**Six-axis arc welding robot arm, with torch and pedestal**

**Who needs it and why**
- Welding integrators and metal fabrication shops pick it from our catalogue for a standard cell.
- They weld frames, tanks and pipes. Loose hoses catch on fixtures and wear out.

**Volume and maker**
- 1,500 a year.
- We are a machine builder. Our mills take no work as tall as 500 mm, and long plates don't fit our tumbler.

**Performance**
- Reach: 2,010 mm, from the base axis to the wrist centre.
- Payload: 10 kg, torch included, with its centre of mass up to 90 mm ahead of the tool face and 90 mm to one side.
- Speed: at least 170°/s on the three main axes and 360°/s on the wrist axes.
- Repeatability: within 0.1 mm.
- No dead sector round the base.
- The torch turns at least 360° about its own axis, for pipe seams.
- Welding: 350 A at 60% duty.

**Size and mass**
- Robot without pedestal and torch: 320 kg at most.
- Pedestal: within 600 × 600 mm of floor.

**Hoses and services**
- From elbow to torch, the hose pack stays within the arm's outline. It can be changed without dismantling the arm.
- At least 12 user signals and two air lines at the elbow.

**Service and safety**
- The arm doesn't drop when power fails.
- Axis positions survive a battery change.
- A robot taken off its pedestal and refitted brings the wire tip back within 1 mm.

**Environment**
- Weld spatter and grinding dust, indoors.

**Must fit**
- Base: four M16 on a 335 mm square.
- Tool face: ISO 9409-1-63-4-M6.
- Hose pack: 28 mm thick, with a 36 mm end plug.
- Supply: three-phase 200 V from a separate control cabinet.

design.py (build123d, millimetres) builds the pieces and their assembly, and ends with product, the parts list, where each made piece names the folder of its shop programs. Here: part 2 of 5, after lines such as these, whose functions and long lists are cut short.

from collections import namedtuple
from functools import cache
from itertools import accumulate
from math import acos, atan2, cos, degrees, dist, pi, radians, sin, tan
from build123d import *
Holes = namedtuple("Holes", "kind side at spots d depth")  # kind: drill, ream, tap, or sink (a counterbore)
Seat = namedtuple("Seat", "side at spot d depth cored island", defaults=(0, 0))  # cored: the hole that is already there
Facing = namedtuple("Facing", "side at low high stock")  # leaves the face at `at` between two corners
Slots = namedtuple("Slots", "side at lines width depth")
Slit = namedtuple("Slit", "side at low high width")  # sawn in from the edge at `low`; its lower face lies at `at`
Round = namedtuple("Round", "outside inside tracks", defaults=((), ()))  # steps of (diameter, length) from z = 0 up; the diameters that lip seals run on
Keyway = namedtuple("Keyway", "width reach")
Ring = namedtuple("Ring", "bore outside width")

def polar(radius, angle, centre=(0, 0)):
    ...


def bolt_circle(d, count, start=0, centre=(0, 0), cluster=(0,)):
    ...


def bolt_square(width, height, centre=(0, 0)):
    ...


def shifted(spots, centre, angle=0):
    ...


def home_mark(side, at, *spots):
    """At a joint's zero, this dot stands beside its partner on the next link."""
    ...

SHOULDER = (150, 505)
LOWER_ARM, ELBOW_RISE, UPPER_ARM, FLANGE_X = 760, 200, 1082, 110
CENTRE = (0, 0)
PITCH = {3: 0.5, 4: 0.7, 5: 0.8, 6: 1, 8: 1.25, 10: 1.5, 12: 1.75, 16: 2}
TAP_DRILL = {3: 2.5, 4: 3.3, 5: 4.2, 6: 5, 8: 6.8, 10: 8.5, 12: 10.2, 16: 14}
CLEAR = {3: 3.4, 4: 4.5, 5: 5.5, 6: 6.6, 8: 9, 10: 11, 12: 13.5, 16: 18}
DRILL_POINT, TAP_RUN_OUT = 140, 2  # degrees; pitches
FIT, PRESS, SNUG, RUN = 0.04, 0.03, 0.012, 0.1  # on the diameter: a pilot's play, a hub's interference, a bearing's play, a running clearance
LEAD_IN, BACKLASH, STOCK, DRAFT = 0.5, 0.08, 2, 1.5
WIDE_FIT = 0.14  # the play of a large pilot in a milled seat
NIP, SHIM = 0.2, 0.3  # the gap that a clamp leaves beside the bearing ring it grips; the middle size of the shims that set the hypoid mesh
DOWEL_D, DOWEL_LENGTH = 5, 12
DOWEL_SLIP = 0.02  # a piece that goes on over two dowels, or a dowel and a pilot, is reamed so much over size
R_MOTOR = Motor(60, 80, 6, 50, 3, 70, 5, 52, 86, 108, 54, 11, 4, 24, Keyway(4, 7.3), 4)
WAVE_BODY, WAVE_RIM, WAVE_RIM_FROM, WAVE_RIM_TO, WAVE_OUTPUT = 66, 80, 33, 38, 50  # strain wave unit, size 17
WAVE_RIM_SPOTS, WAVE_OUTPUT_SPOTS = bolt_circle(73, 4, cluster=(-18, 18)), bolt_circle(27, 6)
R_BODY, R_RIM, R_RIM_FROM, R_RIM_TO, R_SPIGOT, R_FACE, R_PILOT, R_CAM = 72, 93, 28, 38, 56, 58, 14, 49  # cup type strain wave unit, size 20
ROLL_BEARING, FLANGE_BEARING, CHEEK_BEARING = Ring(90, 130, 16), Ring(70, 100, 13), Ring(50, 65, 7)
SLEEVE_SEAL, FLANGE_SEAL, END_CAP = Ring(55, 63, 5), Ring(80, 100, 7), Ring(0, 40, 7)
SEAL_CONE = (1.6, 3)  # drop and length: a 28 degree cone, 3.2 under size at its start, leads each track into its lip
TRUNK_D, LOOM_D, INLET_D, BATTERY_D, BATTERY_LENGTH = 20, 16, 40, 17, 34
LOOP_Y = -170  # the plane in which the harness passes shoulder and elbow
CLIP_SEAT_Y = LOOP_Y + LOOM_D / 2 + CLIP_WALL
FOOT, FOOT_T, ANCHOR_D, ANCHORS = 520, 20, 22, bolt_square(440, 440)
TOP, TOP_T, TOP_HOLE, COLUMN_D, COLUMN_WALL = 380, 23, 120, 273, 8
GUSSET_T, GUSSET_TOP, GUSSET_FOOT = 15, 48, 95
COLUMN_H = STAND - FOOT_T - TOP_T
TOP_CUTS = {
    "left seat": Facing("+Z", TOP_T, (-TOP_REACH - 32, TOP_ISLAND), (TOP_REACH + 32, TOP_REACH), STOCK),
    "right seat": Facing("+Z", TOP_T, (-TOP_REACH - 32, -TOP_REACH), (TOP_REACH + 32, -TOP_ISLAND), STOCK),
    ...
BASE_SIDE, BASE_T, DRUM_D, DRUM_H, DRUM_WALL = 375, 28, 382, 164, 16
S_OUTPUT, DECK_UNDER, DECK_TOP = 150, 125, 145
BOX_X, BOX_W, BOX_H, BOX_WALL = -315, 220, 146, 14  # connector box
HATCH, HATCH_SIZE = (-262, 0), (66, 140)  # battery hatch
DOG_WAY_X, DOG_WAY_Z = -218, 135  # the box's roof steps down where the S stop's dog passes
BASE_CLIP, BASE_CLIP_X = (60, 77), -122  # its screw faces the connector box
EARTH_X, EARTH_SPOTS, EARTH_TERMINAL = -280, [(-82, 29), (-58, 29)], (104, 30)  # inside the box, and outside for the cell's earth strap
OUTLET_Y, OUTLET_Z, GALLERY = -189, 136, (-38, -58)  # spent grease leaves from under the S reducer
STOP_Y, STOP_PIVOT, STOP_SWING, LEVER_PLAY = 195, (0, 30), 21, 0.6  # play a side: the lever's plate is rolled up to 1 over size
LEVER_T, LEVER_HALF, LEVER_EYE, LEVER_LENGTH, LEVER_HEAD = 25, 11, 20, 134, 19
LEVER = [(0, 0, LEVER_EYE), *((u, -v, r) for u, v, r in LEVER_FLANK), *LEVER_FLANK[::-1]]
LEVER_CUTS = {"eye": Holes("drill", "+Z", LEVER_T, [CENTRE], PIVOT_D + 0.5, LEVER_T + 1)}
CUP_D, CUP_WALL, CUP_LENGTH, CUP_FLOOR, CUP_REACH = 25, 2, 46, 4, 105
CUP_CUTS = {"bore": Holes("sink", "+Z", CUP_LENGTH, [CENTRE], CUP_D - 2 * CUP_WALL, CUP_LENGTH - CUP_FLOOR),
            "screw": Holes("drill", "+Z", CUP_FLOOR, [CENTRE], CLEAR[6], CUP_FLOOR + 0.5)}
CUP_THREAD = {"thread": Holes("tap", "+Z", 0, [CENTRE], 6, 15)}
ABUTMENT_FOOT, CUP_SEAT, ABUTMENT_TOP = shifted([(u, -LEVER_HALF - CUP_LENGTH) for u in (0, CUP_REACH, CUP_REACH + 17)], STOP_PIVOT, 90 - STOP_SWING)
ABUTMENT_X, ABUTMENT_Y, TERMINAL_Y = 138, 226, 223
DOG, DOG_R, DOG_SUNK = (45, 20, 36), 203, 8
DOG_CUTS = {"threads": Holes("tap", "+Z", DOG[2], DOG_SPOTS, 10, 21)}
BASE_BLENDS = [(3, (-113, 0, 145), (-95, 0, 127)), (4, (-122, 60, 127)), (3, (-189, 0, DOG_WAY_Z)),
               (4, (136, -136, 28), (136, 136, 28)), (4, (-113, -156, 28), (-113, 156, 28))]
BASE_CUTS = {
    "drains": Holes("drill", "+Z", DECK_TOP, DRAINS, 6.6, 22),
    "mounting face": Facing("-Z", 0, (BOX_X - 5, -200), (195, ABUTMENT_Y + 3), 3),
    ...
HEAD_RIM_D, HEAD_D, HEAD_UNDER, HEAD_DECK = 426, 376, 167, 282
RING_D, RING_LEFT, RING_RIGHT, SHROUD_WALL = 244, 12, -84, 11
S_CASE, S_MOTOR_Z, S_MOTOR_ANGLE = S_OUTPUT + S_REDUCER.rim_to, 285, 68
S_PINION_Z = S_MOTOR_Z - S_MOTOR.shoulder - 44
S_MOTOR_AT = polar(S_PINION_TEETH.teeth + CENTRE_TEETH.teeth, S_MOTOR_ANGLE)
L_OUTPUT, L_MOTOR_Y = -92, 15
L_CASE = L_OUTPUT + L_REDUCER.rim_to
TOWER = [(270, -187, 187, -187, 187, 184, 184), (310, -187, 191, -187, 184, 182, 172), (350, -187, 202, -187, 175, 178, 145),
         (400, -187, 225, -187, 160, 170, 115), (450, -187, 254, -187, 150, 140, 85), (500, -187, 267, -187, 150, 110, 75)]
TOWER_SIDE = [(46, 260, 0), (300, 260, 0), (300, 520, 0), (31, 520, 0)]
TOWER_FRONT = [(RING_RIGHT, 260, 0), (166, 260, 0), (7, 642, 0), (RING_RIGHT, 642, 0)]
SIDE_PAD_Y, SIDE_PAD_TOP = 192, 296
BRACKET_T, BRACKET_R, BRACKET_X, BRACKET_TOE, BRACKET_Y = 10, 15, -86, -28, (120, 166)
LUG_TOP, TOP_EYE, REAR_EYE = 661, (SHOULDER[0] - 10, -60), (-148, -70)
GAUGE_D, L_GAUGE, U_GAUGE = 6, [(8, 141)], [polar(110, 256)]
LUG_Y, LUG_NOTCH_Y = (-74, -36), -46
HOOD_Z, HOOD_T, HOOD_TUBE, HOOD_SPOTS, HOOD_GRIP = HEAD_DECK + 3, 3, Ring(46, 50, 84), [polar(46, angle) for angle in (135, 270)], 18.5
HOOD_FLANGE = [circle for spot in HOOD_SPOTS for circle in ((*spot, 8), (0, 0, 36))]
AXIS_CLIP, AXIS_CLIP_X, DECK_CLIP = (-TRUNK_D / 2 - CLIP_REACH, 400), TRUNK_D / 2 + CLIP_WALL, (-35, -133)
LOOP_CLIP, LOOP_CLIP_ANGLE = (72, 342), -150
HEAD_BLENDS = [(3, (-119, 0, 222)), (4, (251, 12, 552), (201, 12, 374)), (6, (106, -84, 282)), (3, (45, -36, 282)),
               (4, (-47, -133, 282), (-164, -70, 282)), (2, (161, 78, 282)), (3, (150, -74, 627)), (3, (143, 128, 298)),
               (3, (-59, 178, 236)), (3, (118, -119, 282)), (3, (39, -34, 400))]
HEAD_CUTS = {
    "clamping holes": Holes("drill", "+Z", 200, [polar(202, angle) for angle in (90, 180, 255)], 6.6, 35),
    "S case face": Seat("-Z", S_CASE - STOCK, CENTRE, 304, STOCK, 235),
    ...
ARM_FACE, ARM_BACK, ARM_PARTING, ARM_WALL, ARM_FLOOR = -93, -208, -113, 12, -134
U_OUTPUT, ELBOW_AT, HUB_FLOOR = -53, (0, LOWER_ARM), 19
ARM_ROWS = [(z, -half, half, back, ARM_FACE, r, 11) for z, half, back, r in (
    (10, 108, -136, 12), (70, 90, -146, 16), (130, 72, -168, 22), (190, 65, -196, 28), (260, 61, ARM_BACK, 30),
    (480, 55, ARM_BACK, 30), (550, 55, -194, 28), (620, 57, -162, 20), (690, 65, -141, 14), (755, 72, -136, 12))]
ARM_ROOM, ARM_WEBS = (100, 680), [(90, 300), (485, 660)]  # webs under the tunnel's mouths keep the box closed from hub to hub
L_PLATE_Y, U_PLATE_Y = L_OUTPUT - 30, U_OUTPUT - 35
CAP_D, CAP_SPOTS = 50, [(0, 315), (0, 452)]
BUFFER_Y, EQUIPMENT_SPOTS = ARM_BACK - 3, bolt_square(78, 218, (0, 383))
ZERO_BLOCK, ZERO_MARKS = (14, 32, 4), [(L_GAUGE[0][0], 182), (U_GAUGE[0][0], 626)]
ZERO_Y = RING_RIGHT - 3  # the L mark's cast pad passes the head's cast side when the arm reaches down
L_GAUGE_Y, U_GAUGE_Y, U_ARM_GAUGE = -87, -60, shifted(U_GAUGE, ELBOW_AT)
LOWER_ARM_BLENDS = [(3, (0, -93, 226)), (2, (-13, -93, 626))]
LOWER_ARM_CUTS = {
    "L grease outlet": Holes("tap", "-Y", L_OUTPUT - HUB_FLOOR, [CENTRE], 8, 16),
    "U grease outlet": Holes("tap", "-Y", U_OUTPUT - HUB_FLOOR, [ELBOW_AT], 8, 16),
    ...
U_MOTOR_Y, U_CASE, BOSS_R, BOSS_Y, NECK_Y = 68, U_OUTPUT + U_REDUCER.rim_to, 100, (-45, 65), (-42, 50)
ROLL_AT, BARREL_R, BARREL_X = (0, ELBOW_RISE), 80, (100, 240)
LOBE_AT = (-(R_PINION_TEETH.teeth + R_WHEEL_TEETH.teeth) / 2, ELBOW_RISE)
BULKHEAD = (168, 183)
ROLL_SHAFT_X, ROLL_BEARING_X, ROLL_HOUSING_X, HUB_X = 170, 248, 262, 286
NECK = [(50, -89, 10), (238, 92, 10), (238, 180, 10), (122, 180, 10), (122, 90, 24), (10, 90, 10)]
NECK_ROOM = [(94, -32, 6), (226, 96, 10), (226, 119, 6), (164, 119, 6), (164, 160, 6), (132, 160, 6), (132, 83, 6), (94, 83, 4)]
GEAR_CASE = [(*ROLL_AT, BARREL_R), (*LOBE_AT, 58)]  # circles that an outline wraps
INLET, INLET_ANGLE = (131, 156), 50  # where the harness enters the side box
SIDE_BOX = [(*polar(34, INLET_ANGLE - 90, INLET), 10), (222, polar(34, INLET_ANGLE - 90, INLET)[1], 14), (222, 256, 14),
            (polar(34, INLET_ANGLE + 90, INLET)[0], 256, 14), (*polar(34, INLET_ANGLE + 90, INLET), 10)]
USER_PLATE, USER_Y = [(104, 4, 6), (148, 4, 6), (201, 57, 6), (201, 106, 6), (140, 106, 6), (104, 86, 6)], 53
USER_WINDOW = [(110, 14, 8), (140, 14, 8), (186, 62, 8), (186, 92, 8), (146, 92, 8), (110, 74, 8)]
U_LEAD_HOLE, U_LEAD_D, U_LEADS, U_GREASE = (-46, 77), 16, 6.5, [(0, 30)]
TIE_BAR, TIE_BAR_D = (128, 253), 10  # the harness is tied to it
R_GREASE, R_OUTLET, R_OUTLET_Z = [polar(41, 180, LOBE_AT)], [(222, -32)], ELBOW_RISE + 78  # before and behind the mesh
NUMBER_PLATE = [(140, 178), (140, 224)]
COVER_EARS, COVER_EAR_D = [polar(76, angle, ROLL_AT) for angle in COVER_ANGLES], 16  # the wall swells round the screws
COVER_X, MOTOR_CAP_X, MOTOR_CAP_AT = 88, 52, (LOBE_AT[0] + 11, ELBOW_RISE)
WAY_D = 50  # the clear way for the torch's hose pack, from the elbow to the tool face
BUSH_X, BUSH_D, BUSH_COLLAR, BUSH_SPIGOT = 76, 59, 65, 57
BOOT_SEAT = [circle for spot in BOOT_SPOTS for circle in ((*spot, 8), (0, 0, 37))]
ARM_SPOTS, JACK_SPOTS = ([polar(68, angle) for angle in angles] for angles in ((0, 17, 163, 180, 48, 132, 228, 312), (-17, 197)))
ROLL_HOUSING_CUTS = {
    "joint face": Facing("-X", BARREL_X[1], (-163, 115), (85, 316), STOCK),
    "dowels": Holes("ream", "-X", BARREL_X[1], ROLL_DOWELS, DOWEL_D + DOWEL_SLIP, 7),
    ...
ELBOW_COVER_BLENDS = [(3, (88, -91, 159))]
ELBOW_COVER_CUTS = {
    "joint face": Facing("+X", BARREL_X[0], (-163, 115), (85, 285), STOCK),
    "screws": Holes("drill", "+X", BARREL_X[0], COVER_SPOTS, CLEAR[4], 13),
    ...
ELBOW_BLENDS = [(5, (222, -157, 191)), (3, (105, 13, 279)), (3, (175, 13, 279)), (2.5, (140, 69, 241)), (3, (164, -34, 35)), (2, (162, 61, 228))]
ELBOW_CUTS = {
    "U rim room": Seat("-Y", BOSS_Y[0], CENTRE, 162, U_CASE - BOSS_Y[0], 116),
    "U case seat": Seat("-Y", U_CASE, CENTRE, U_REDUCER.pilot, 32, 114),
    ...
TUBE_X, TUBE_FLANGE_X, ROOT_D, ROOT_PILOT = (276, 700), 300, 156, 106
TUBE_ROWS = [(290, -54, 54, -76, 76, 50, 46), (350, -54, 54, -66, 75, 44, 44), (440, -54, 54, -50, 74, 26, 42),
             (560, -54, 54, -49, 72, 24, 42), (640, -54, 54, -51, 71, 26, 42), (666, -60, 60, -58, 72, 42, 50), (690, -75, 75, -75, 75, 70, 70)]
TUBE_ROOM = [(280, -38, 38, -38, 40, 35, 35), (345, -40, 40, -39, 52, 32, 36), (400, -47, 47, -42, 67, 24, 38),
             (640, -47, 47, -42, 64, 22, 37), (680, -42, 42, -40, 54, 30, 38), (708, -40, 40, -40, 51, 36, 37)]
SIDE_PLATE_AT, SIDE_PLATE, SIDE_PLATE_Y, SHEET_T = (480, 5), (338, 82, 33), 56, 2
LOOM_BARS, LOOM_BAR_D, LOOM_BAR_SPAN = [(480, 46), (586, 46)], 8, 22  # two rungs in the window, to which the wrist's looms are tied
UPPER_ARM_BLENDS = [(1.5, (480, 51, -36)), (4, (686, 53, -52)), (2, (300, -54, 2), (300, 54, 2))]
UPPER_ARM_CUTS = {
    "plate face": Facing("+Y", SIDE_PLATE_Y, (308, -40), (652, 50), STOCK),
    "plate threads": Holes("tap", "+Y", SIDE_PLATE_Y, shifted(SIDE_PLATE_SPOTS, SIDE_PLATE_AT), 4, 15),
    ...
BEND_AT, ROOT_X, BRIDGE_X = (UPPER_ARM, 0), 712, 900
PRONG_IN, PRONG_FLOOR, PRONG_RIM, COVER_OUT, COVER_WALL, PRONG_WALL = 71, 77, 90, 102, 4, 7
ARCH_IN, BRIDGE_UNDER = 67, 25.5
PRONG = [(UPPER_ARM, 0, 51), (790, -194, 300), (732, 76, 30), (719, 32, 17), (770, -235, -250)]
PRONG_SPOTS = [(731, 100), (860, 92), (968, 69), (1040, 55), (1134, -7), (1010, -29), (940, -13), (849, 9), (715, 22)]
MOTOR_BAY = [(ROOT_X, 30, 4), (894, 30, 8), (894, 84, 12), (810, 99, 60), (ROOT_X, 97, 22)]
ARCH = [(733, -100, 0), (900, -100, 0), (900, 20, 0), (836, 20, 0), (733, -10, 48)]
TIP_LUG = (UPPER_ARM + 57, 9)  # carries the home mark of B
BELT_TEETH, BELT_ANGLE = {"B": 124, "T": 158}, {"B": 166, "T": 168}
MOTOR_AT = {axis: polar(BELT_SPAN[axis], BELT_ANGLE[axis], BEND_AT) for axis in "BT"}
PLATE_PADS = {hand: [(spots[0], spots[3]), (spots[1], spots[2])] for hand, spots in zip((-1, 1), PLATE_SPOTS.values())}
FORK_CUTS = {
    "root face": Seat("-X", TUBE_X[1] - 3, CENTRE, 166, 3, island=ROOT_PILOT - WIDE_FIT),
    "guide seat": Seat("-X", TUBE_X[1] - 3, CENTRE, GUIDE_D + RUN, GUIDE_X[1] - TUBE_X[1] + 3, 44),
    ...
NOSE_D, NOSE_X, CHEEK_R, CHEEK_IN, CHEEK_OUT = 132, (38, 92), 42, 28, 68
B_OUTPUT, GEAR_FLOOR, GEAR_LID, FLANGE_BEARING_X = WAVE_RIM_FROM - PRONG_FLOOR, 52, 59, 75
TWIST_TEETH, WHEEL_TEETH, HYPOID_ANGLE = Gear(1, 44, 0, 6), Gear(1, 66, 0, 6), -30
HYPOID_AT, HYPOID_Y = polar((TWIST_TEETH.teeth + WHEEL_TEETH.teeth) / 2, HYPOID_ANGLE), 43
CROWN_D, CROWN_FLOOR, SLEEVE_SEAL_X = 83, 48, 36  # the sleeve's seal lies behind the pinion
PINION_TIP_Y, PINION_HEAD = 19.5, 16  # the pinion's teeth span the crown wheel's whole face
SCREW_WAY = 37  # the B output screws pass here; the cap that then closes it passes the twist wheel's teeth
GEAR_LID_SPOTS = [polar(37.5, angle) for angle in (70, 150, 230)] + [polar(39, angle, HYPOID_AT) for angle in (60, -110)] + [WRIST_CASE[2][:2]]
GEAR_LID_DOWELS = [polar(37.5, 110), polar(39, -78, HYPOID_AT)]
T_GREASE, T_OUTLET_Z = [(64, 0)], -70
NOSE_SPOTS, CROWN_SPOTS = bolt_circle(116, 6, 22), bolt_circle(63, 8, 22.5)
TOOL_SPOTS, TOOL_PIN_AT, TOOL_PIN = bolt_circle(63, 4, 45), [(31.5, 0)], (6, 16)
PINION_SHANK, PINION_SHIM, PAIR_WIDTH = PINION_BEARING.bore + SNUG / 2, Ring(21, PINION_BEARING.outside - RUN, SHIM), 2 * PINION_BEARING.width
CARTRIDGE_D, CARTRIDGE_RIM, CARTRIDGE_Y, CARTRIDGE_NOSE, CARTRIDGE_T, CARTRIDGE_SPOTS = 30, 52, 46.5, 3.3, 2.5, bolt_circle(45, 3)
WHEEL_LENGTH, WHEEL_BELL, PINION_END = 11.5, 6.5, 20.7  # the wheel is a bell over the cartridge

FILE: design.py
TWIST_WHEEL = Round([(68, 6), (37, WHEEL_LENGTH - 6)], [(CARTRIDGE_D + 1.2, WHEEL_BELL), (PINION_SHANK - 2 * SNUG, WHEEL_LENGTH - WHEEL_BELL)])
WHEEL_ANGLE, CARTRIDGE_ANGLE = HYPOID_ANGLE + 180 / WHEEL_TEETH.teeth, -10
CARTRIDGE_THREADS = shifted(CARTRIDGE_SPOTS, HYPOID_AT, CARTRIDGE_ANGLE)
TWIST_WHEEL_CUTS = {
    "lip room": Seat("-Z", WHEEL_BELL, CENTRE, CARTRIDGE_D + 1, 2, island=15),
    "key holes": Holes("drill", "-Z", 0, shifted(CARTRIDGE_SPOTS, CENTRE, WHEEL_ANGLE - CARTRIDGE_ANGLE), 6.6, 7),
}
FLANGE_LENGTH, CROWN_SCREWS_Z = 75, 57
FLANGE = Round([(SLEEVE_SEAL.bore, 40 + NIP), (FLANGE_BEARING.bore - SNUG, 13 - NIP), (77, 2), (FLANGE_SEAL.bore, 20)], [(WAY_D, FLANGE_LENGTH)], [SLEEVE_SEAL.bore])
FLANGE_CUTS = {
    "screw heads": Holes("sink", "+Z", FLANGE_LENGTH, CROWN_SPOTS, 8, FLANGE_LENGTH - CROWN_SCREWS_Z),
    "screws": Holes("drill", "+Z", CROWN_SCREWS_Z, CROWN_SPOTS, CLEAR[4], 18),
    "tool threads": Holes("tap", "+Z", FLANGE_LENGTH, TOOL_SPOTS, 6, 11), "pin hole": Holes("ream", "+Z", FLANGE_LENGTH, TOOL_PIN_AT, TOOL_PIN[0], TOOL_PIN[1] / 2),
}
NOSE_LENGTH = 19
NOSE_END = NOSE_X[1] - 4 + NOSE_LENGTH
NOSE_RING = Round([(FLANGE_BEARING.outside - WIDE_FIT, 4 + NIP), (NOSE_D, 15 - NIP)], [(92, 12), (FLANGE_SEAL.outside, FLANGE_SEAL.width)])
NOSE_RING_CUTS = {
    "screw heads": Holes("sink", "+Z", NOSE_LENGTH, NOSE_SPOTS, 8, 2), "screws": Holes("drill", "+Z", NOSE_LENGTH - 2, NOSE_SPOTS, CLEAR[4], 14),
    "home mark": home_mark("+Z", NOSE_LENGTH, (0, 54)),  # faces the flange's pin hole
}
WRIST_BLENDS = [(3, (-31, -44, 0)), (2, (38, 28, -27)), (2, (70, -34, -57))]
WRIST_CUTS = {
    "nose face": Facing("+X", NOSE_X[1], (-70, -75), (70, 75), STOCK),
    "bearing seat": Seat("+X", NOSE_X[1], CENTRE, FLANGE_BEARING.outside, NOSE_X[1] - FLANGE_BEARING_X, 78),
    "crown room": Seat("+X", FLANGE_BEARING_X, CENTRE, CROWN_D + 2, FLANGE_BEARING_X - CROWN_FLOOR, 56),
    "sleeve room": Seat("+X", CROWN_FLOOR, CENTRE, SLEEVE_SEAL.outside + 11, CROWN_FLOOR - SLEEVE_SEAL_X - SLEEVE_SEAL.width, 56),
    "sleeve seal seat": Seat("+X", SLEEVE_SEAL_X + SLEEVE_SEAL.width, CENTRE, SLEEVE_SEAL.outside, SLEEVE_SEAL.width, 56),
    "nose threads": Holes("tap", "+X", NOSE_X[1], NOSE_SPOTS, 4, 13.5),
    "grease port": Holes("tap", "+Z", NOSE_D / 2 + 2, T_GREASE, 6, 24),
    "grease outlet": Holes("tap", "-Z", T_OUTLET_Z, T_GREASE, 6, 26),
    "lid face": Facing("+Y", GEAR_LID, (-46, -75), (96, 50), STOCK),
    "shaft gear room": Seat("+Y", GEAR_LID, CENTRE, 61, GEAR_LID - GEAR_FLOOR, 30),
    "wheel room": Seat("+Y", GEAR_LID, HYPOID_AT, 70, GEAR_LID - GEAR_FLOOR),
    "screw way": Seat("+Y", GEAR_FLOOR, CENTRE, SCREW_WAY, GEAR_FLOOR - CHEEK_IN + 1, 30),
    "cap seat": Seat("+Y", GEAR_FLOOR, CENTRE, END_CAP.outside, 8, 30),
    "cartridge room": Seat("+Y", GEAR_FLOOR, HYPOID_AT, CARTRIDGE_RIM + 0.6, GEAR_FLOOR - CARTRIDGE_Y),
    "cartridge seat": Seat("+Y", CARTRIDGE_Y, HYPOID_AT, CARTRIDGE_D, CARTRIDGE_Y - HYPOID_Y + SHIM),
    "inner ring relief": Holes("sink", "+Y", HYPOID_Y - SHIM, [HYPOID_AT], PINION_SHIM.bore, 1),
    "pinion room": Holes("sink", "+Y", HYPOID_Y - 1, [HYPOID_AT], 13, HYPOID_Y - PINION_TIP_Y + 2),
    "cartridge threads": Holes("tap", "+Y", CARTRIDGE_Y, CARTRIDGE_THREADS, 3, 8.5),
    "lid threads": Holes("tap", "+Y", GEAR_LID, GEAR_LID_SPOTS, 3, 7.5),
    "lid dowels": Holes("ream", "+Y", GEAR_LID, GEAR_LID_DOWELS, 3, 4),
    "reducer room": Seat("-Y", -CHEEK_OUT, CENTRE, WAVE_BODY + 2, CHEEK_OUT + B_OUTPUT - 2, 24),
    "output seat": Seat("-Y", B_OUTPUT - 2, CENTRE, WAVE_OUTPUT, 2),
    "output screws": Holes("drill", "-Y", B_OUTPUT, WAVE_OUTPUT_SPOTS, CLEAR[5], 17),
}
GEAR_LID_CUTS = {
    "cheek bearing seat": Seat("-Y", GEAR_LID, CENTRE, CHEEK_BEARING.outside - 2 * SNUG, 9.5),
    "wheel room": Seat("-Y", GEAR_LID, HYPOID_AT, 38.5, 7.5),
    "screws": Holes("drill", "-Y", GEAR_LID, GEAR_LID_SPOTS, CLEAR[3], 10),
    "dowels": Holes("ream", "-Y", GEAR_LID, GEAR_LID_DOWELS, 3 + DOWEL_SLIP, 9.5),
    "screw heads": Holes("sink", "+Y", CHEEK_OUT, GEAR_LID_SPOTS, 6, 3.5),
    "step": Slots("+Y", CHEEK_OUT, [((83, -20), (83, 40)), ((71, -45), (100, -45))], 18, 2),  # a rib stands between the two fields
    "home mark": home_mark("+Y", CHEEK_OUT, (56, 9)),
}

# ---- Torch, along its own z from the flange face
SENSOR_Z, BOOT_Z, COLLAR_Z, HANDLE_Z, NECK_Z = 28, 88, 116, 158, 353
STUB_D, NECK_D, NECK_STRAIGHT, NECK_R, NECK_ANGLE, NECK_END, NOZZLE_LENGTH, STICK_OUT = 44, 17, 64, 200, 12, 26, 74, 16
SENSOR_SPOTS, SENSOR_DOWEL = bolt_circle(82, 3, 30), [(0, 41)]
TORCH_ADAPTER = Round([(WAY_D - FIT, 4), (96, SENSOR_Z)], [(38, SENSOR_Z + 1), (60, 3)])
TORCH_ADAPTER_CUTS = {
    "screw heads": Holes("sink", "+Z", SENSOR_Z + 4, TOOL_SPOTS, 11, 12), "screws": Holes("drill", "+Z", SENSOR_Z - 8, TOOL_SPOTS, CLEAR[6], 17),
    "sensor threads": Holes("tap", "+Z", SENSOR_Z + 4, SENSOR_SPOTS, 5, 12), "dowel": Holes("ream", "+Z", SENSOR_Z + 4, SENSOR_DOWEL, DOWEL_D, 6),
    "pin hole": Holes("ream", "-Z", 4, TOOL_PIN_AT, TOOL_PIN[0] + DOWEL_SLIP, TOOL_PIN[1] / 2 + 1), "home mark": home_mark("+X", 48, (0, 8)),
}
# The collar is a slit clamp with a screw at each shank, and one keyway clocks both.
COLLAR_LENGTH, COLLAR_KEY, CLAMP_HEAD, CLAMP_SPOTS = HANDLE_Z - COLLAR_Z, Keyway(6, 24.8), 18, {"+Y": [(-28, 17)], "-Y": [(-28, 34)]}
COLLAR = Round([(74, COLLAR_LENGTH)], [(STUB_D, COLLAR_LENGTH)])
COLLAR_CUTS = {
    **{f"{side} clamp {name}": Holes(kind, side, hand * y, CLAMP_SPOTS[side], d, depth) for side, hand in (("+Y", 1), ("-Y", -1))
       for name, kind, y, d, depth in (("head", "sink", 30, 9.5, 30 - CLAMP_HEAD), ("hole", "drill", CLAMP_HEAD, CLEAR[5], CLAMP_HEAD - 0.5), ("thread", "tap", 0, 5, 13))},
    "slit": Slit("+Y", -1, (-40, -1), (1 - STUB_D / 2, COLLAR_LENGTH + 1), 2),
    "ports": Holes("drill", "-X", -37, [(7, 7), (-7, 7)], 7.5, 19),
}
SENSOR_PORTS, PORT_FACE = [(y, COLLAR_Z + z) for y, z in COLLAR_CUTS["ports"].spots], -19
POWER_PIN, PIN_LENGTH, PIN_SEAL, PIN_SEAL_Z = 12, 27, Ring(9.6, 12.6, 1.5), 128  # carries current, gas and wire into the torch
NECK_ROOT, NECK_LOCK, NECK_FLAT, NECK_KEY = 308, 318, 7, Keyway(4, 10.5)  # a key clocks the neck, and a set screw in a notch locks it
BRAKE_LUG, BRAKE_TOP, BRAKE_SPOTS, VALVE_AT = -42, 166, [(-10, 272), (10, 272)], (-53, 4)
WELD_STRANDS, WELD_AMPS = 12, 272  # 350 A at 60% duty heats them as 272 A does without end
PACK_D, BOOT_CUFF, BOOT_R, BOOT_ANGLE, BOOT_LENGTH = 28, 15, 100, 22, 112
BOOT_BEND = polar(BOOT_R, 90 - BOOT_ANGLE, (BOOT_CUFF, -BOOT_R))
BOOT_GRIP, BOOT_LUG = (12.3, 26), 8  # the boot's two shells are screwed together round the pack
BOOT_SCREWS = [(23, 25), (23, -25), *shifted([(58, 46)], BOOT_BEND, -BOOT_ANGLE)]

# ---- Connector plate and battery board
PLATE_T, EARTH_WASHER, BOND_WASHER = 4, Ring(6.4, 11, 0.7), Ring(4.3, 8, 0.5)  # serrated, DIN 6798
PANEL_SOCKETS, PANEL_CUTOUT, PANEL_SPOTS = [(-62, 73), (-5, 73)], (36, 86), bolt_square(32, 103)  # size 16 B bulkhead housings
USER_INLET, AIR_INLETS, EARTH_STUD = (58, 98), [(45, 52), (75, 52)], (60, 28)
USER_HOLE, AIR_HOLE, SOCKET_DEPTH, PLUG_D = 28, 12, 10, {"power": 26, "encoder": 17}
BOARD, BOARD_AT, BOARD_SPOTS, STANDOFF = (54, 70, 1.6), (0, -28), bolt_square(44, 60), 10
BATTERY_CLIP = (0, 22)
PANEL_SCREW_SPOTS = [spot for socket in PANEL_SOCKETS for spot in shifted(PANEL_SPOTS, socket)]
CONNECTOR_PLATE_CUTS = {"socket threads": Holes("tap", "+Z", PLATE_T, PANEL_SCREW_SPOTS, 4, 6), "earth thread": Holes("tap", "+Z", PLATE_T, [EARTH_STUD], 4, 6)}
BATTERY_PLATE_CUTS = {
    "standoff holes": Holes("drill", "+Z", PLATE_T, shifted(BOARD_SPOTS, BOARD_AT), 4.2, 5),
    "clip thread": Holes("tap", "+Z", PLATE_T, [BATTERY_CLIP], 4, 6),
}


# ---- Sketches and features; each feature acts on the part that is being built
WAY = {"+X": Vector(1, 0, 0), "-X": Vector(-1, 0, 0), "+Y": Vector(0, 1, 0), "-Y": Vector(0, -1, 0), "+Z": Vector(0, 0, 1), "-Z": Vector(0, 0, -1)}


def plane(axis, at):
    return {"X": Plane.YZ.offset(at), "Y": Plane.XZ.offset(-at), "Z": Plane.XY.offset(at)}[axis]


def mount(side, at, spot=CENTRE, angle=0):
    """The place on a face, with z toward that side and x at the angle in the sketch."""
    sketch = plane(side[1], at)
    origin = sketch.from_local_coords(spot)
    return Plane(origin, sketch.from_local_coords(polar(1, angle, spot)) - origin, WAY[side]).location


def rounded(corners):
    """The circles in the corners (u, v, radius) of an anticlockwise polygon; a hollow corner's radius is negative."""
    circles = []
    for k, (u, v, r) in enumerate(corners):
        back, on = ((Vector(*corners[(k + step) % len(corners)][:2]) - Vector(u, v)).normalized() for step in (-1, 1))
        centre = Vector(u, v) + (back + on).normalized() * (r / sin(acos(back.dot(on)) / 2))
        circles.append((centre.X, centre.Y, r if on.cross(back).Z > 0 else -r))
    return circles


def oblong(width, height, r=0, centre=CENTRE, angle=0):
    return [(*spot, r) for spot in shifted(bolt_square(width - 2 * r, height - 2 * r), centre, angle)]


def grown(circles, by):
    return [(u, v, r + by) for u, v, r in circles]


def tangents(circles):
    """Where an outline that wraps the circles meets each, crowns it and leaves it."""
    normals = [atan2(b[1] - a[1], b[0] - a[0]) - acos((a[2] - b[2]) / dist(a[:2], b[:2])) for a, b in zip(circles, circles[1:] + circles[:1])]
    arcs = []
    for (u, v, r), meets, leaves in zip(circles, normals[-1:] + normals, normals):
        swept = (leaves - meets) % (2 * pi) - (2 * pi if r < 0 else 0)
        arcs.append([(u + r * cos(meets + part * swept), v + r * sin(meets + part * swept)) for part in (0, 0.5, 1)])
    return arcs


def outline(circles):
    with BuildSketch() as sketch:
        if len(circles) == 1:
            with Locations(circles[0][:2]):
                Circle(circles[0][2])
        else:
            arcs = tangents(circles)
            with BuildLine():
                for circle, arc, following in zip(circles, arcs, arcs[1:] + arcs[:1]):
                    if circle[2]:
                        ThreePointArc(*arc)
                    Line(arc[2], following[0])
            make_face()
    return sketch.face()


def pad(axis, circles, start, end, edge=(0, 0), draft=0, mode=Mode.ADD):
    """An extrusion that narrows toward its end by the draft, with an edge radius at its start and its end."""
    with BuildPart() as feature:
        first = plane(axis, start) * outline(circles)
        if draft:
            loft([first, plane(axis, end) * outline(grown(circles, -abs(end - start) * tan(radians(draft))))], ruled=True)
        else:
            extrude(first, end - start, dir=WAY["+" + axis])
        for at, radius in zip((start, end), edge):
            if radius:
                fillet([e for e in feature.edges() if abs((e @ 0.5).dot(WAY["+" + axis]) - at) < 0.001], radius)
    add(feature.part, mode=mode)


def pocket(axis, circles, start, end, edge=(0, 0), draft=0):
    pad(axis, circles, start, end, edge, draft, Mode.SUBTRACT)


def bosses(axis, spots, d, start, end, edge=(0, 0), draft=0, mode=Mode.ADD):
    with BuildPart() as boss:
        pad(axis, [(0, 0, d / 2)], start, end, edge, draft)
    add([Pos(plane(axis, 0).from_local_coords(spot)) * boss.part for spot in spots], mode=mode)


def bores(axis, spots, d, start, end, edge=(0, 0), draft=0):
    bosses(axis, spots, d, start, end, edge, draft, Mode.SUBTRACT)


def blend(part, rows):
    """Cast fillets, row by row, on the edges whose middles lie nearest to the row's points."""
    for radius, *points in rows:
        fillet([min(part.edges(), key=lambda edge: (edge @ 0.5 - Vector(point)).length) for point in points], radius)


def spun(corners, mode=Mode.ADD):
    """A revolve about Z of the anticlockwise corners (radius, z, corner radius)."""
    revolve(Plane.XZ * outline(rounded(corners)), Axis.Z, mode=mode)


def contour(steps, way, lead_in=LEAD_IN, tracks=()):
    """(radius, z) along turned steps, outside (way 1) or in a bore (-1), with a lead-in on each exposed corner, and a cone on a seal track's."""
    points = []
    for k, ((d, length), top) in enumerate(zip(steps, accumulate(length for _, length in steps))):
        drops = [way * (d - steps[j][0]) / 2 if 0 <= j < len(steps) else d for j in (k - 1, k + 1)]
        (low, rise), (high, fall) = ((0, 0) if drop <= 0.2 else SEAL_CONE if d in tracks else 2 * [min(lead_in, drop, 0.4 * length)] for drop in drops)
        points += [(d / 2 - way * low, top - length)] * bool(low) + [(d / 2, top - length + rise), (d / 2, top - fall)] + [(d / 2 - way * high, top)] * bool(high)
    return points


def turned(shape, start=0, lead_in=LEAD_IN, mode=Mode.ADD):
    outside = contour(shape.outside, 1, lead_in, shape.tracks)
    inside = contour(shape.inside, -1, lead_in) or [(0, 0), (0, outside[-1][1])]
    with BuildSketch(Plane.XZ.shift_origin((0, 0, start))) as section:
        Polygon(*outside, *inside[::-1], align=None)
    revolve(section.sketch, Axis.Z, mode=mode)


def even(rows, step=16):
    """Rows at even steps, on curves that pass through the given ones and never overshoot."""
    rates = [[(v - u) / (b[0] - a[0]) for u, v in zip(a, b)] for a, b in zip(rows, rows[1:])]
    slopes = [rates[0], *([2 * p * q / (p + q) if p * q > 0 else 0 for p, q in zip(a, b)] for a, b in zip(rates, rates[1:])), rates[-1]]
    count = round((rows[-1][0] - rows[0][0]) / step)
    for i in range(count + 1):
        at = rows[0][0] + (rows[-1][0] - rows[0][0]) * i / count
        k = max(j for j in range(len(rates)) if rows[j][0] <= at)
        h = rows[k + 1][0] - rows[k][0]
        t = (at - rows[k][0]) / h
        yield [(1 + 2 * t) * (1 - t) ** 2 * a + t * (1 - t) ** 2 * h * p + t * t * (3 - 2 * t) * b + t * t * (t - 1) * h * q
               for a, b, p, q in zip(rows[k], rows[k + 1], slopes[k], slopes[k + 1])]


def sculpt(axis, rows, wall=0, parting=None, step=16, mode=Mode.ADD):
    """A smooth loft through the rows, or the room a wall further in; its flanks lean in from the parting at that y."""
    sections = []
    for at, u0, u1, v0, v1, low, high in even(rows, step):
        u0, u1, v0, v1, low, high = u0 + wall, u1 - wall, v0 + wall, v1 - wall, max(low - wall, 4), max(high - wall, 4)
        corners, lean = [(u0, v0, low), (u1, v0, low), (u1, v1, high), (u0, v1, high)], tan(radians(DRAFT))
        if parting is not None and axis == "Z":
            a, b = lean * (parting - v0), lean * (v1 - parting)
            corners = [(u0 + a, v0, low), (u1 - a, v0, low), (u1, parting, 0), (u1 - b, v1, high), (u0 + b, v1, high), (u0, parting, 0)]
        elif parting is not None:
            a = lean * (u1 - parting)
            corners = [(u0, v0 + a, low), (parting, v0, 0), (u1, v0 + a, low), (u1, v1 - a, high), (parting, v1, 0), (u0, v1 - a, high)]
        arcs, rim = tangents(rounded(corners)), []
        for corner, arc, following in zip(corners, arcs, arcs[1:] + arcs[:1]):
            rim += ([Edge.make_three_point_arc(*arc)] if corner[2] else []) + [Edge.make_line(arc[2], following[0])]
        sections.append(plane(axis, at) * Wire(rim))
    add(Solid.make_loft(sections), mode=mode)


def cut_teeth(gear):
    """Involute teeth of 20 degrees, one of them on +X."""
    pitch = gear.module * gear.teeth / 2
    base, root, past = pitch * cos(radians(20)), pitch - 1.25 * gear.module, pitch + 1.1 * gear.module
    involute = lambda r: tan(acos(base / r)) - acos(base / r)
    half_gap = lambda r: (pi / 2 / gear.teeth + BACKLASH / 2 / pitch - involute(pitch) + involute(max(r, base))) * 180 / pi
    radii = [max(base, root) + (past - max(base, root)) * part for part in (0, 0.15, 0.4, 0.7, 1)]
    with BuildSketch() as gap:
        with BuildLine():
            for hand in (1, -1):
                Spline(*[polar(r, hand * half_gap(r)) for r in radii])
                if root < base:
                    Line(polar(root, hand * half_gap(root)), polar(base, hand * half_gap(base)))
            for r in (root, past):
                Line(polar(r, half_gap(r)), polar(r, -half_gap(r)))
        make_face()
    gaps = [Pos(0, 0, gear.start) * Rot(0, 0, 360 * (k + 0.5) / gear.teeth) * gap.face() for k in range(gear.teeth)]
    extrude(gaps, gear.end - gear.start, dir=(0, 0, 1), mode=Mode.SUBTRACT)


def cut_keyway(key, start, end):
    pocket("Z", oblong(key.reach, key.width, 0, (key.reach / 2, 0)), start, end)


def pilot_hole(holes):
    """Diameter and depth of what is drilled first."""
    if holes.kind == "tap":
        return TAP_DRILL[holes.d], holes.depth + TAP_RUN_OUT * PITCH[holes.d]
    return (round(holes.d - 0.2, 1), holes.depth + 1) if holes.kind == "ream" else (holes.d, holes.depth)


def machine(cuts, slant=Location()):
    """Takes the faces, seats, slots and holes of a list off the part, all at once; holes in a slanted face are given from its place."""
    chips = []
    for cut in cuts.values():
        axis = cut.side[1]
        if isinstance(cut, (Facing, Slit)):
            (u0, v0), (u1, v1), height = cut.low, cut.high, cut.width if isinstance(cut, Slit) else cut.stock + 1
            field = plane(axis, cut.at) * outline([(u0, v0, 0), (u1, v0, 0), (u1, v1, 0), (u0, v1, 0)])
            chips.append(Solid.extrude(field, WAY[cut.side] * height))
        elif isinstance(cut, Slots):
            slots = [plane(axis, cut.at) * outline([(*end, cut.width / 2) for end in line]) for line in cut.lines]
            chips += [Solid.extrude(slot, -WAY[cut.side] * cut.depth) for slot in slots]
        else:
            r = cut.d / 2
            if isinstance(cut, Seat):
                mouth = [(r, -LEAD_IN), (r + LEAD_IN, 0)] if has_lead_in(cuts, cut) else [(r, 0)]
                section, spots = [(cut.island / 2, 0), (cut.island / 2, -cut.depth), (r, -cut.depth), *mouth], [cut.spot]
            else:
                d, depth = pilot_hole(cut)
                point = 0 if cut.kind == "sink" else d / 2 / tan(radians(DRILL_POINT / 2))
                step = [(d / 2, -cut.depth), (r, -cut.depth)] if d < cut.d else []
                section, spots = [(0, 0), (0, -depth - point), (d / 2, -depth), *step, (r, 0)], cut.spots
            tool = Solid.revolve(Plane.XZ * outline([(*corner, 0) for corner in section]), 360, Axis.Z)
            chips += [slant * mount(cut.side, cut.at, spot) * tool for spot in spots]
    if chips:
        add(chips, mode=Mode.SUBTRACT)


def has_lead_in(cuts, seat):
    """Every seat that takes a bearing, seal, pilot or bush has a chamfered mouth."""
    return any(cut is seat and name.endswith("seat") for name, cut in cuts.items())


# ---- Pedestal
def make_pedestal_foot():
    with BuildPart() as foot:
        with BuildSketch():
            RectangleRounded(FOOT, FOOT, 20)
            with Locations(*ANCHORS):
                Circle(ANCHOR_D / 2, mode=Mode.SUBTRACT)
        extrude(amount=FOOT_T)
    return foot.part


def make_pedestal_column():
    with BuildPart() as column:
        with BuildSketch():
            Circle(COLUMN_D / 2)
            Circle(COLUMN_D / 2 - COLUMN_WALL, mode=Mode.SUBTRACT)
        extrude(amount=COLUMN_H)
    return column.part


def make_pedestal_gusset():
    with BuildPart() as gusset:
        with BuildSketch():
            Polygon((0, 0), (GUSSET_FOOT, 0), (GUSSET_TOP, COLUMN_H), (0, COLUMN_H), align=None)
        extrude(amount=GUSSET_T)
    return gusset.part


def make_pedestal_top():
    with BuildPart() as top:
        with BuildSketch():
            RectangleRounded(TOP, TOP, 6)
            Circle(TOP_HOLE / 2, mode=Mode.SUBTRACT)  # vents the column
        extrude(amount=TOP_T + STOCK)
        machine(TOP_CUTS)
    return top.part


# ---- Base
@cache
def base_skin():
    with BuildPart() as abutments:  # for the S stop's buffers and pivot
        pad("Y", rounded([(ABUTMENT_FOOT[0] - 1, -3, 0), (ABUTMENT_X, -3, 0), (ABUTMENT_X - 4, ABUTMENT_TOP[1], 6), (*ABUTMENT_TOP, 2), (*ABUTMENT_FOOT, 0)]), 110, ABUTMENT_Y)
        mirror(about=Plane.YZ)
        pad("Z", oblong(2 * ABUTMENT_X + 2, 2 * ABUTMENT_Y, 14), -3, DRUM_H, draft=DRAFT, mode=Mode.INTERSECT)
        pad("Z", oblong(2 * LEVER_EYE + 4, 24, 3, (0, STOP_Y + STOCK - 11)), -3, STOP_PIVOT[1] + LEVER_EYE + 2, (0, 2), DRAFT)
        bores("Z", [CENTRE], DRUM_D - DRUM_WALL, -4, DRUM_H)
    with BuildPart() as skin:
        pad("Z", oblong(BASE_SIDE, BASE_SIDE, 14), -3, BASE_T, (0, 4), DRAFT)
        pad("Z", oblong(186, BOX_W + 8, 10, (BOX_X + 83, 0)), -3, BOX_H, (0, 4), DRAFT)
        pocket("Y", oblong(120, 40, 3, (DOG_WAY_X + 60, DOG_WAY_Z + 20)), -BOX_W, BOX_W)
        bosses("Z", [CENTRE], DRUM_D + 4, -3, DRUM_H, (0, 3), DRAFT)
        pad("Z", oblong(86, 176, 8, HATCH), BOX_H - 1, BOX_H + 2 + STOCK, draft=5)
        # The drum is open above and below the deck that carries the reducer.
        bores("Z", [CENTRE], DRUM_D - 2 * DRUM_WALL, -4, DECK_UNDER + 2, (0, 10), 2)
        bores("Z", [CENTRE], DRUM_D - 2 * DRUM_WALL, DRUM_H + 1, DECK_TOP, (0, 6), 3)
        bosses("Z", [CENTRE], 226, DECK_TOP - 1, S_OUTPUT + 3 + STOCK, draft=5)
        bosses("Z", [CENTRE], 190, DECK_UNDER + 3, DECK_UNDER - STOCK, draft=5)
        pad("Z", oblong(20, 28, 5, (BASE_CLIP_X + 10, BASE_CLIP[0])), DECK_UNDER + 3, BASE_CLIP[1] - 12)
        blend(skin, BASE_BLENDS)
        add(abutments.part)
        bosses("Y", [STOP_PIVOT], 34, DRUM_D / 2 - DRUM_WALL + 4, 148, (0, 3))
        bosses("Y", [(0, OUTLET_Z)], 24, -182, -88)
    return skin.part


@cache
def base_cores():
    with BuildPart() as cores:
        pad("X", oblong(BOX_W - 2 * BOX_WALL, BOX_H - 2 * BOX_WALL - 10, 12, (0, BOX_H / 2 - 3)), BOX_X - 10, -136)
        pad("X", oblong(BOX_W - 2 * BOX_WALL, BOX_H - 32, 12, (0, BOX_H / 2)), BOX_X - 10, HATCH[0])  # clears the sockets' screws
        pad("Z", oblong(*HATCH_SIZE, 8, HATCH), 100, BOX_H + 25, draft=DRAFT)
        pad("X", oblong(BOX_W + 20, BOX_H + 20, 0, (0, BOX_H / 2)), BOX_X - 40, BOX_X - STOCK)
        bosses("Z", [CENTRE], 54, DECK_UNDER - 20, S_OUTPUT + 25)
        pocket("X", oblong(60, 32, 6, (-76, 25)), EARTH_X + 2, EARTH_X + 20)  # block and bosses of the earth screws
        bores("X", EARTH_SPOTS, 17, EARTH_X - STOCK, EARTH_X + 3)
    return cores.part


def make_base():
    with BuildPart() as base:
        add(base_skin())
        add(base_cores(), mode=Mode.SUBTRACT)
        machine(BASE_CUTS)
        for seat in CUP_SEATS:
            machine(CUP_THREAD, seat)
    return base.part


def make_stop_lever():
    return plate(LEVER, LEVER_T, cuts=LEVER_CUTS)


def make_stop_buffer():
    return plate([(0, 0, CUP_D / 2)], CUP_LENGTH, cuts=CUP_CUTS)


def make_stop_dog():
    return plate(oblong(*DOG[:2]), DOG[2], cuts=DOG_CUTS)

# ---- Turning head
@cache
def head_casting():
    with BuildPart() as motor_room:
        sculpt("Z", TOWER, SHROUD_WALL, step=30)
        bosses("Y", [SHOULDER], RING_D - 2 * SHROUD_WALL, 0, 200)
        pad("Y", [(-200, 255, 0), (108, 255, 0), (152, 650, 0), (-200, 650, 0)], 0, 200)
        split(bisect_by=plane("Y", RING_LEFT), keep=Keep.BOTTOM)
    with BuildPart() as head:
        # The tower rises from the drum to the shoulder ring; its front wall sweeps round the motors.
        sculpt("Z", TOWER, step=30)
        pad("Y", TOWER_SIDE, -200, 200, mode=Mode.INTERSECT)
        bosses("Y", [SHOULDER], RING_D, RING_RIGHT - 5, 130)
        pad("X", TOWER_FRONT, 0, 300, mode=Mode.INTERSECT)
        add(motor_room.part, mode=Mode.SUBTRACT)
        pocket("Y", rounded([(60, 262, 6), (158, 262, 6), (178, 372, 14), (58, 396, 14)]), 30, -60, (0, 5))
        bosses("Y", [SHOULDER], 176, RING_LEFT - 1, L_MOTOR_Y + STOCK)
        pad("Y", oblong(58, 50, 4, (SHOULDER[0], LUG_TOP - 25)), *LUG_Y, (2, 2))  # zero mark lug
        pocket("Y", oblong(18, 30, 3, (SHOULDER[0] + L_GAUGE[0][0], LUG_TOP - 6)), LUG_NOTCH_Y, -30)
        # Drum, rim and pads
        rim, drum = HEAD_RIM_D / 2, HEAD_D / 2
        spun([(0, HEAD_UNDER, 0), (rim, HEAD_UNDER, 5), (rim, 200, 7), (194, 200, 3), (194, 216, 4), (drum, 226, 10), (drum, HEAD_DECK, 0), (0, HEAD_DECK, 0)])
        pad("Z", rounded([(-104, 116, 8), (-26, 116, 4), (0, 178, 4), (92, 178, 4), (108, 140, 4), (124, 130, 3), (124, SIDE_PAD_Y - 2, 6), (-104, SIDE_PAD_Y - 2, 24)]), 236, SIDE_PAD_TOP, (2.5, 2.5))
        pad("Y", oblong(104, 52, 5, (70, 267)), SIDE_PAD_Y - 6, SIDE_PAD_Y + STOCK)
        pad("Z", oblong(44, 76, 12, polar(198, 42), 42), 284, 298, (4, 4))  # clamping lug
        pad("Y", rounded([(118, 246, 5), (146, 246, 8), (154, 304, 5), (142, 318, 5), (118, 318, 5)]), -186, -92, (4, 0))  # shoulder stop
        pad("Y", [(62, 270, 22), (*LOOP_CLIP, 13)], CLIP_SEAT_Y, CLIP_SEAT_Y + 20, (2, 2))
        for spot, d in ((REAR_EYE, 32), (DECK_CLIP, 24)):
            bosses("Z", [spot], d, HEAD_DECK - 1, SIDE_PAD_TOP, (0, 2), 3)
        bosses("X", [AXIS_CLIP], 28, 45, AXIS_CLIP_X, (0, 2), 3)
        bosses("Z", [S_MOTOR_AT], 158, HEAD_DECK - 1, S_MOTOR_Z + STOCK)
        # Cored rooms
        spun([(0, 160, 0), (174, 160, 0), (172, 262, 8), (154, 262, 8), (150, S_CASE - STOCK, 0), (119.5, S_CASE - STOCK, 0), (119.5, 222, 0),
              (111, 222, 0), (109, 256, 8), (32, 256, 0), (32, 300, 0), (0, 300, 0)], Mode.SUBTRACT)
        pocket("X", oblong(42, 38, 5, (46, 250)), 152, 200)
        bores("Y", [SHOULDER], 218, RING_RIGHT - 1, L_CASE - STOCK)
        bores("Y", [SHOULDER], 180, RING_RIGHT, -8, (0, 2))
        bores("Y", [SHOULDER], 44, -10, 20)
        blend(head, HEAD_BLENDS)
        add(Pos(0, 0, HEAD_DECK - 1) * plate(grown(HOOD_FLANGE, 2), HOOD_Z - HEAD_DECK + 1, [(64, [CENTRE])]))
        pad("Z", [(*polar(183, 39), 4), (121, 183, 3), (*polar(183, 52), 4)], 239, HEAD_DECK - 2, (2, 2))  # the side pad runs out into the drum
        pad("Z", oblong(12, 40, 4, (BRACKET_X - 8.5, 142)), SIDE_PAD_TOP - 1, 324, (0, 2), 2)  # lug behind the bracket
        bores("Z", [S_MOTOR_AT], 58, S_PINION_Z - 3, S_MOTOR_Z + 3, (3, 0))
        bores("Z", [S_MOTOR_AT], 163, S_MOTOR_Z + STOCK, S_MOTOR_Z + 40)
    return head.part


def make_turning_head():
    with BuildPart() as head:
        add(head_casting())
        machine(HEAD_CUTS)
    return head.part


def make_hood_flange():
    return plate(HOOD_FLANGE, HOOD_T, [(HOOD_TUBE.bore, [CENTRE]), (CLEAR[6], HOOD_SPOTS)])


def make_hood_tube():
    return washer(HOOD_TUBE)


# ---- Lower arm
@cache
def lower_arm_skin():
    with BuildPart() as skin:
        for centre, d, face, taper in ((CENTRE, 236, L_OUTPUT, DRAFT), (ELBOW_AT, 158, U_OUTPUT, 5)):
            bosses("Y", [centre], d, ARM_PARTING, face + 3 + STOCK, draft=taper)
            bosses("Y", [centre], d, ARM_PARTING, ARM_FLOOR - 4, (0, 10), 8)
        sculpt("Z", ARM_ROWS, parting=ARM_PARTING, step=25)
        for centre, face in ((CENTRE, L_OUTPUT), (ELBOW_AT, U_OUTPUT)):  # grease pockets
            bores("Y", [centre], 46, face + 4 + STOCK, face - 7, (0, 3), 5)
        pad("Y", oblong(100, 88, 14, (0, 184)), ARM_FACE - 3, ZERO_Y, (0, 3), 35)
        pad("Y", oblong(28, 48, 8, ZERO_MARKS[1]), ARM_FACE - 3, ZERO_Y, (0, 2), 10)
        for z in (280, 487):  # equipment pads
            pad("Y", oblong(99, 38, 8, (0, z)), ARM_BACK + 24, BUFFER_Y, (0, 2), 2)
        blend(skin, LOWER_ARM_BLENDS)
        [(l_x, l_z)], [(u_x, u_z)] = L_GAUGE, U_ARM_GAUGE
        pad("Y", oblong(56, 36, 10, (l_x, l_z + 6)), ARM_FACE - 3, L_GAUGE_Y, (0, 2), 15)  # tongues for the gauge holes
        pad("Y", [(u_x, u_z, 10), (u_x, u_z + 36, 10)], ARM_FACE - 3, U_GAUGE_Y, (0, 2), 3)
    return skin.part


@cache
def lower_arm_prints():
    """The tunnel's two mouths on the outer side, and the openings that the caps close."""
    with BuildPart() as prints:
        for mouth in ([(0, 0, 86), (138, 190, -100), (0, 218, 38), (-138, 190, -100)], [(0, 560, 32), (*ELBOW_AT, 58)]):
            pad("Y", mouth, CLIP_SEAT_Y, ARM_BACK - 12, (6, 0), DRAFT)
        bosses("Y", [CENTRE], 166, CLIP_SEAT_Y - 8, ARM_FLOOR, (0, 6), DRAFT)
        bosses("Y", [CENTRE], 92, ARM_FLOOR - 1, L_OUTPUT - HUB_FLOOR, (0, 8), 3)
        bosses("Y", [ELBOW_AT], 112, CLIP_SEAT_Y - 8, U_PLATE_Y - 3, (0, 4), DRAFT)
        bosses("Y", [ELBOW_AT], 54, U_OUTPUT - 39, U_OUTPUT - HUB_FLOOR, (0, 8), 3)
        bosses("Y", CAP_SPOTS, CAP_D + 1, ARM_PARTING, ARM_FACE + 25, draft=DRAFT)
    return prints.part


@cache
def lower_arm_core():
    """The harness tunnel"""
    with BuildPart() as core:
        sculpt("Z", ARM_ROWS, ARM_WALL, step=25)
        pad("Y", oblong(170, ARM_ROOM[1] - ARM_ROOM[0], 60, (0, sum(ARM_ROOM) / 2)), ARM_BACK, ARM_FACE, mode=Mode.INTERSECT)
        for low, high in ARM_WEBS:
            pocket("X", [(CLIP_SEAT_Y + ARM_WALL / 2, z, ARM_WALL / 2) for z in (low, high)], -100, 100)
        add(lower_arm_prints())
    return core.part


def make_lower_arm():
    with BuildPart() as arm:
        add(lower_arm_skin())
        add(lower_arm_core(), mode=Mode.SUBTRACT)
        machine(LOWER_ARM_CUTS)
    return arm.part


# ---- Elbow
@cache
def elbow_casting():
    rear, front = BARREL_X
    with BuildPart() as elbow:
        # The neck flows from the U boss into the barrel of the roll drive.
        pad("Y", rounded(NECK), *NECK_Y, (8, 8))
        pad("X", GEAR_CASE, rear - STOCK, front + 30)
        fillet(elbow.edges(Select.NEW), 12)
        split(bisect_by=plane("X", front + STOCK), keep=Keep.BOTTOM)
        pad("Y", [(0, 0, BOSS_R), (-56, 86, 8)], *BOSS_Y, (4, 5))
        pocket("Y", oblong(160, 40, 0, (0, 113)), -60, 80)
        pad("Y", rounded(SIDE_BOX), LOOP_Y - 30, -110, (8, 0))
        bosses("Y", [CENTRE], 166, BOSS_Y[1] - 1, U_MOTOR_Y + STOCK)
        bosses("Z", U_GREASE, 20, -90, -BOSS_R - 3)
        pad("Y", rounded(USER_PLATE), NECK_Y[1] - 10, USER_Y)
        for x in (120, 190):  # feeder pads
            pad("Z", oblong(30, 92, 5, (x, 0)), 250, ELBOW_RISE + 84, (0, 2))
        pad("Y", [(*spot, 17) for spot in NUMBER_PLATE], 60, BARREL_R + 3, (0, 2))  # number plate boss
        pocket("Y", [(140, 192, 8), (140, 210, 8)], BARREL_R + 1, BARREL_R + 4)
        # Cored rooms
        bores("Y", [CENTRE], 156, BOSS_Y[0] - 1, U_CASE - STOCK)
        bores("Y", [CENTRE], 120, BOSS_Y[0], 46, (0, 8))
        bores("Y", [CENTRE], 44, 40, 80)
        pocket("X", grown(GEAR_CASE, -13), rear - 5, BULKHEAD[0] - STOCK)
        pocket("X", grown(GEAR_CASE, -7), rear + 18, BULKHEAD[0] - 6, (5, 5))
        pocket("Y", grown(rounded(SIDE_BOX), -6), LOOP_Y - 24, -120, (3, 0))
        bosses("X", [LOBE_AT], 110, BULKHEAD[0] - STOCK, front)
        bosses("Y", [TIE_BAR], TIE_BAR_D, -95, 53)
        add(mount("+Y", LOOP_Y, INLET, INLET_ANGLE) * Solid.make_cylinder(INLET_D / 2, 20, Plane.YZ.offset(-10)), mode=Mode.SUBTRACT)
        pocket("Y", rounded(NECK_ROOM), NECK_Y[0] + 8, NECK_Y[1] - 10)
        pocket("Y", [(U_LEAD_HOLE[0] - 2, 76, 9), (120, 73, 9)], 19, 41)
        pocket("Y", [(66, 73, 7), (112, 60, 21)], 6, 38, (3, 3))
        pocket("Y", [(U_LEAD_HOLE[0] - 2, 76, 8.5), (-15, 75, 8)], 40, 57)
        pocket("Y", rounded(USER_WINDOW), 30, USER_Y + 1)
        for spot, way, room in ((ROLL_AT, 82, 130), (LOBE_AT, R_MOTOR.pilot - 2 * STOCK, R_RIM + 1 - 2 * STOCK)):
            bores("X", [spot], way, rear, front)
            bores("X", [spot], room, BULKHEAD[1] + STOCK, front + 5)
        pocket("X", oblong(40, 66, 4, (-56, ELBOW_RISE)), BULKHEAD[1] + STOCK, front + 5)  # where the gears meet
        blend(elbow, ELBOW_BLENDS)
        bosses("X", COVER_EARS, COVER_EAR_D, rear - STOCK, rear + 9, (0, 3))
        bosses("Z", R_OUTLET, 16, R_OUTLET_Z - 10, R_OUTLET_Z)
        pad("Y", oblong(22, 12, 3, (116, 106)), 18, 40, (2, 2))  # lug in the neck's hollow
        pad("Y", [(*U_GAUGE[0], 9), (*polar(BOSS_R - 6, 256), 12)], BOSS_Y[0], BOSS_Y[0] + 16, (0, 2))  # zero mark lug
    return elbow.part


def make_elbow_housing():
    with BuildPart() as elbow:
        add(elbow_casting())
        machine(ELBOW_CUTS)
    return elbow.part


@cache
def elbow_cover_casting():
    joint = BARREL_X[0] + STOCK
    with BuildPart() as cover:
        pad("X", GEAR_CASE, joint, COVER_X, (0, 2), 2)
        pad("X", oblong(100, 82, 16, MOTOR_CAP_AT), COVER_X + 1, MOTOR_CAP_X, (0, 7), 2)
        pad("X", [(y, ELBOW_RISE + z, r) for y, z, r in BOOT_SEAT], COVER_X + 1, BUSH_X, (0, 2), 5)
        pad("X", oblong(22, 26, 6, (62, ELBOW_RISE)), COVER_X + 1, 66, (0, 4), 3)  # hose pack lug
        pocket("X", grown(GEAR_CASE, -14), joint + 1, COVER_X + 5, (0, 3), 3)
        pocket("X", oblong(92, 74, 12, MOTOR_CAP_AT), joint + 1, MOTOR_CAP_X + 4, (0, 3), 2)
        bores("X", [ROLL_AT], BUSH_D - 2 * STOCK, joint, 80, (0, 3), 3)
        blend(cover, ELBOW_COVER_BLENDS)
        bosses("X", COVER_EARS, COVER_EAR_D, joint, COVER_X + 1, (0, 2), 2)
    return cover.part


def make_elbow_cover():
    with BuildPart() as cover:
        add(elbow_cover_casting())
        machine(ELBOW_COVER_CUTS)
    return cover.part


@cache
def roll_housing_casting():
    joint = BARREL_X[1] - STOCK
    with BuildPart() as housing:
        bosses("X", [ROLL_AT], 2 * BARREL_R + 1, joint, ROLL_HOUSING_X + STOCK, draft=DRAFT)
        pad("X", [(*ROLL_AT, BARREL_R - 1), GEAR_CASE[1]], joint, BARREL_X[1] + 10, (0, 2), DRAFT)
        pad("X", rounded([(-40, 266, 3), (40, 266, 3), (16, 313, 6), (-16, 313, 6)]), joint, ROLL_HOUSING_X, (0, 2), DRAFT)  # top lug
        pad("X", oblong(20, 68, 4, (BARREL_R - 7.6, ELBOW_RISE + 2)), joint, ROLL_HOUSING_X + STOCK, draft=DRAFT)  # pad of the home marks
        bores("X", [ROLL_AT], 115, ROLL_HOUSING_X + 3, joint - 1, draft=2)
    return housing.part


def make_roll_housing():
    with BuildPart() as housing:
        add(roll_housing_casting())
        machine(ROLL_HOUSING_CUTS)
    return housing.part


# ---- Upper arm
@cache
def upper_arm_casting():
    with BuildPart() as arm:
        sculpt("X", TUBE_ROWS, parting=0)
        pad("Y", oblong(*SIDE_PLATE, SIDE_PLATE_AT), 20, SIDE_PLATE_Y + STOCK)
        for y, z in ARM_SPOTS[-4:]:
            pocket("X", [(y, z, 9), (1.5 * y, 1.7 * z, 16)], TUBE_FLANGE_X - 11, TUBE_FLANGE_X + 48, (0, 6))
        bosses("X", [CENTRE], 2 * BARREL_R, TUBE_X[0] - STOCK, TUBE_FLANGE_X, (0, 3))
        bosses("X", [CENTRE], ROOT_D, TUBE_X[1] - 14, TUBE_X[1] + STOCK, (3, 0))
        pad("X", oblong(14, 22, 2, polar(75, 32), 32), TUBE_X[1] - 18, TUBE_X[1] + STOCK)  # match mark
        sculpt("X", TUBE_ROOM, step=25, mode=Mode.SUBTRACT)
        bores("X", [CENTRE], 74, TUBE_X[0] - 5, HUB_X)
        pocket("Y", oblong(280, 48, 22, (SIDE_PLATE_AT[0] + 10, SIDE_PLATE_AT[1])), 20, 70)
        blend(arm, UPPER_ARM_BLENDS)
        for y, z in ARM_SPOTS[-2:]:  # the lower pockets run out, so that a straight driver reaches their screws
            pocket("X", [(y, z, 9.5), (1.6 * y, z - 6, 17)], TUBE_FLANGE_X, TUBE_FLANGE_X + 130, (0, 6))
        for x, y in LOOM_BARS:
            rails = [x - LOOM_BAR_SPAN / 2, x + LOOM_BAR_SPAN / 2]
            bosses("Z", [(rail, y) for rail in rails], LOOM_BAR_D, -35, 47)
            bosses("X", [(y, SIDE_PLATE_AT[1])], LOOM_BAR_D - 1, *rails)
    return arm.part


def make_upper_arm():
    with BuildPart() as arm:
        add(upper_arm_casting())
        machine(UPPER_ARM_CUTS)
    return arm.part


# ---- Fork
def belt_room(hand, start, end, edge, draft=0, boss=12):
    with BuildPart() as room:
        pad("Y", grown(PRONG, -PRONG_WALL), hand * start, hand * end, (0, edge), draft)
        bores("Y", PRONG_SPOTS, boss, hand * start, hand * end, draft=-draft)
    return room.part


@cache
def fork_casting():
    with BuildPart() as mouth:  # the hose pack leaves the root over a round lip
        spun([(0, -22, 0), (WAY_D / 2 - STOCK, -22, 0), (WAY_D / 2 - STOCK, 0, 10), (36, 0, 0), (36, 1, 0), (0, 1, 0)])
        split(bisect_by=plane("Y", BRIDGE_UNDER), keep=Keep.TOP)
    with BuildPart() as fork:
        # The round root flares into the prongs, and an arch opens it below.
        bosses("X", [CENTRE], ROOT_D, TUBE_X[1] - 3, 830)
        pocket("Y", rounded(ARCH), -90, 90)
        pad("Y", PRONG, -PRONG_RIM - STOCK, PRONG_RIM + STOCK)
        bosses("Y", [PRONG_SPOTS[4]], 15, -PRONG_RIM - STOCK, PRONG_RIM + STOCK)
        pocket("Z", oblong(300, 2 * PRONG_IN, 22, (BRIDGE_X + 150, 0)), -100, 120)
        pocket("X", rounded([(-ARCH_IN, -69, 66), (ARCH_IN, -69, 66), (ARCH_IN, BRIDGE_UNDER, 12), (-ARCH_IN, BRIDGE_UNDER, 12)]), ROOT_X, 940)
        pocket("Y", rounded(MOTOR_BAY), -PRONG_IN + 2, PRONG_IN - 2)
        add(mount("+X", ROOT_X) * mouth.part, mode=Mode.SUBTRACT)
        pocket("X", [(-8, 40, 9), (8, 40, 9)], 690, ROOT_X + 6)
        pad("Y", oblong(12, 10, 2, (TIP_LUG[0] - 6, TIP_LUG[1])), PRONG_IN, PRONG_IN + 11, (0, 2))
        for hand, axis, bore, windows in ((1, "T", 49, [(732, 62, 24), (862, 58, 54)]), (-1, "B", 61, [(768, 60, 88)])):
            add(belt_room(hand, PRONG_RIM + 3, PRONG_FLOOR, 2), mode=Mode.SUBTRACT)
            bosses("Y", [BEND_AT], 82, hand * (PRONG_FLOOR - 1), hand * (PRONG_FLOOR + STOCK))
            bores("Y", [BEND_AT], bore, hand * 60, hand * 84)
            for line in PLATE_PADS[hand]:
                pad("Y", [(*spot, 9) for spot in line], hand * (PRONG_FLOOR - 1), hand * (PRONG_FLOOR + STOCK))
            pocket("Y", oblong(53, 43, 4, polar(2.5, BELT_ANGLE[axis], MOTOR_AT[axis]), BELT_ANGLE[axis]), hand * 60, hand * 84)
            for x, z, length in windows:  # reach the motors' plugs
                pocket("Y", oblong(length, 46, 8, (x, z)), hand * 60, hand * 84)
    return fork.part


def make_fork():
    with BuildPart() as fork:
        add(fork_casting())
        machine(FORK_CUTS)
    return fork.part


@cache
def fork_cover_casting(hand):
    with BuildPart() as cover:
        pad("Y", PRONG, PRONG_RIM - STOCK, COVER_OUT, (0, 5), 3)
        bosses("Y", [PRONG_SPOTS[4]], 15, PRONG_RIM - STOCK, PRONG_RIM + 6, draft=3)
        add(belt_room(1, PRONG_RIM - 3, COVER_OUT - COVER_WALL, 2, 3, 21), mode=Mode.SUBTRACT)
        if hand < 0:
            mirror(about=Plane.XZ, mode=Mode.REPLACE)
    return cover.part
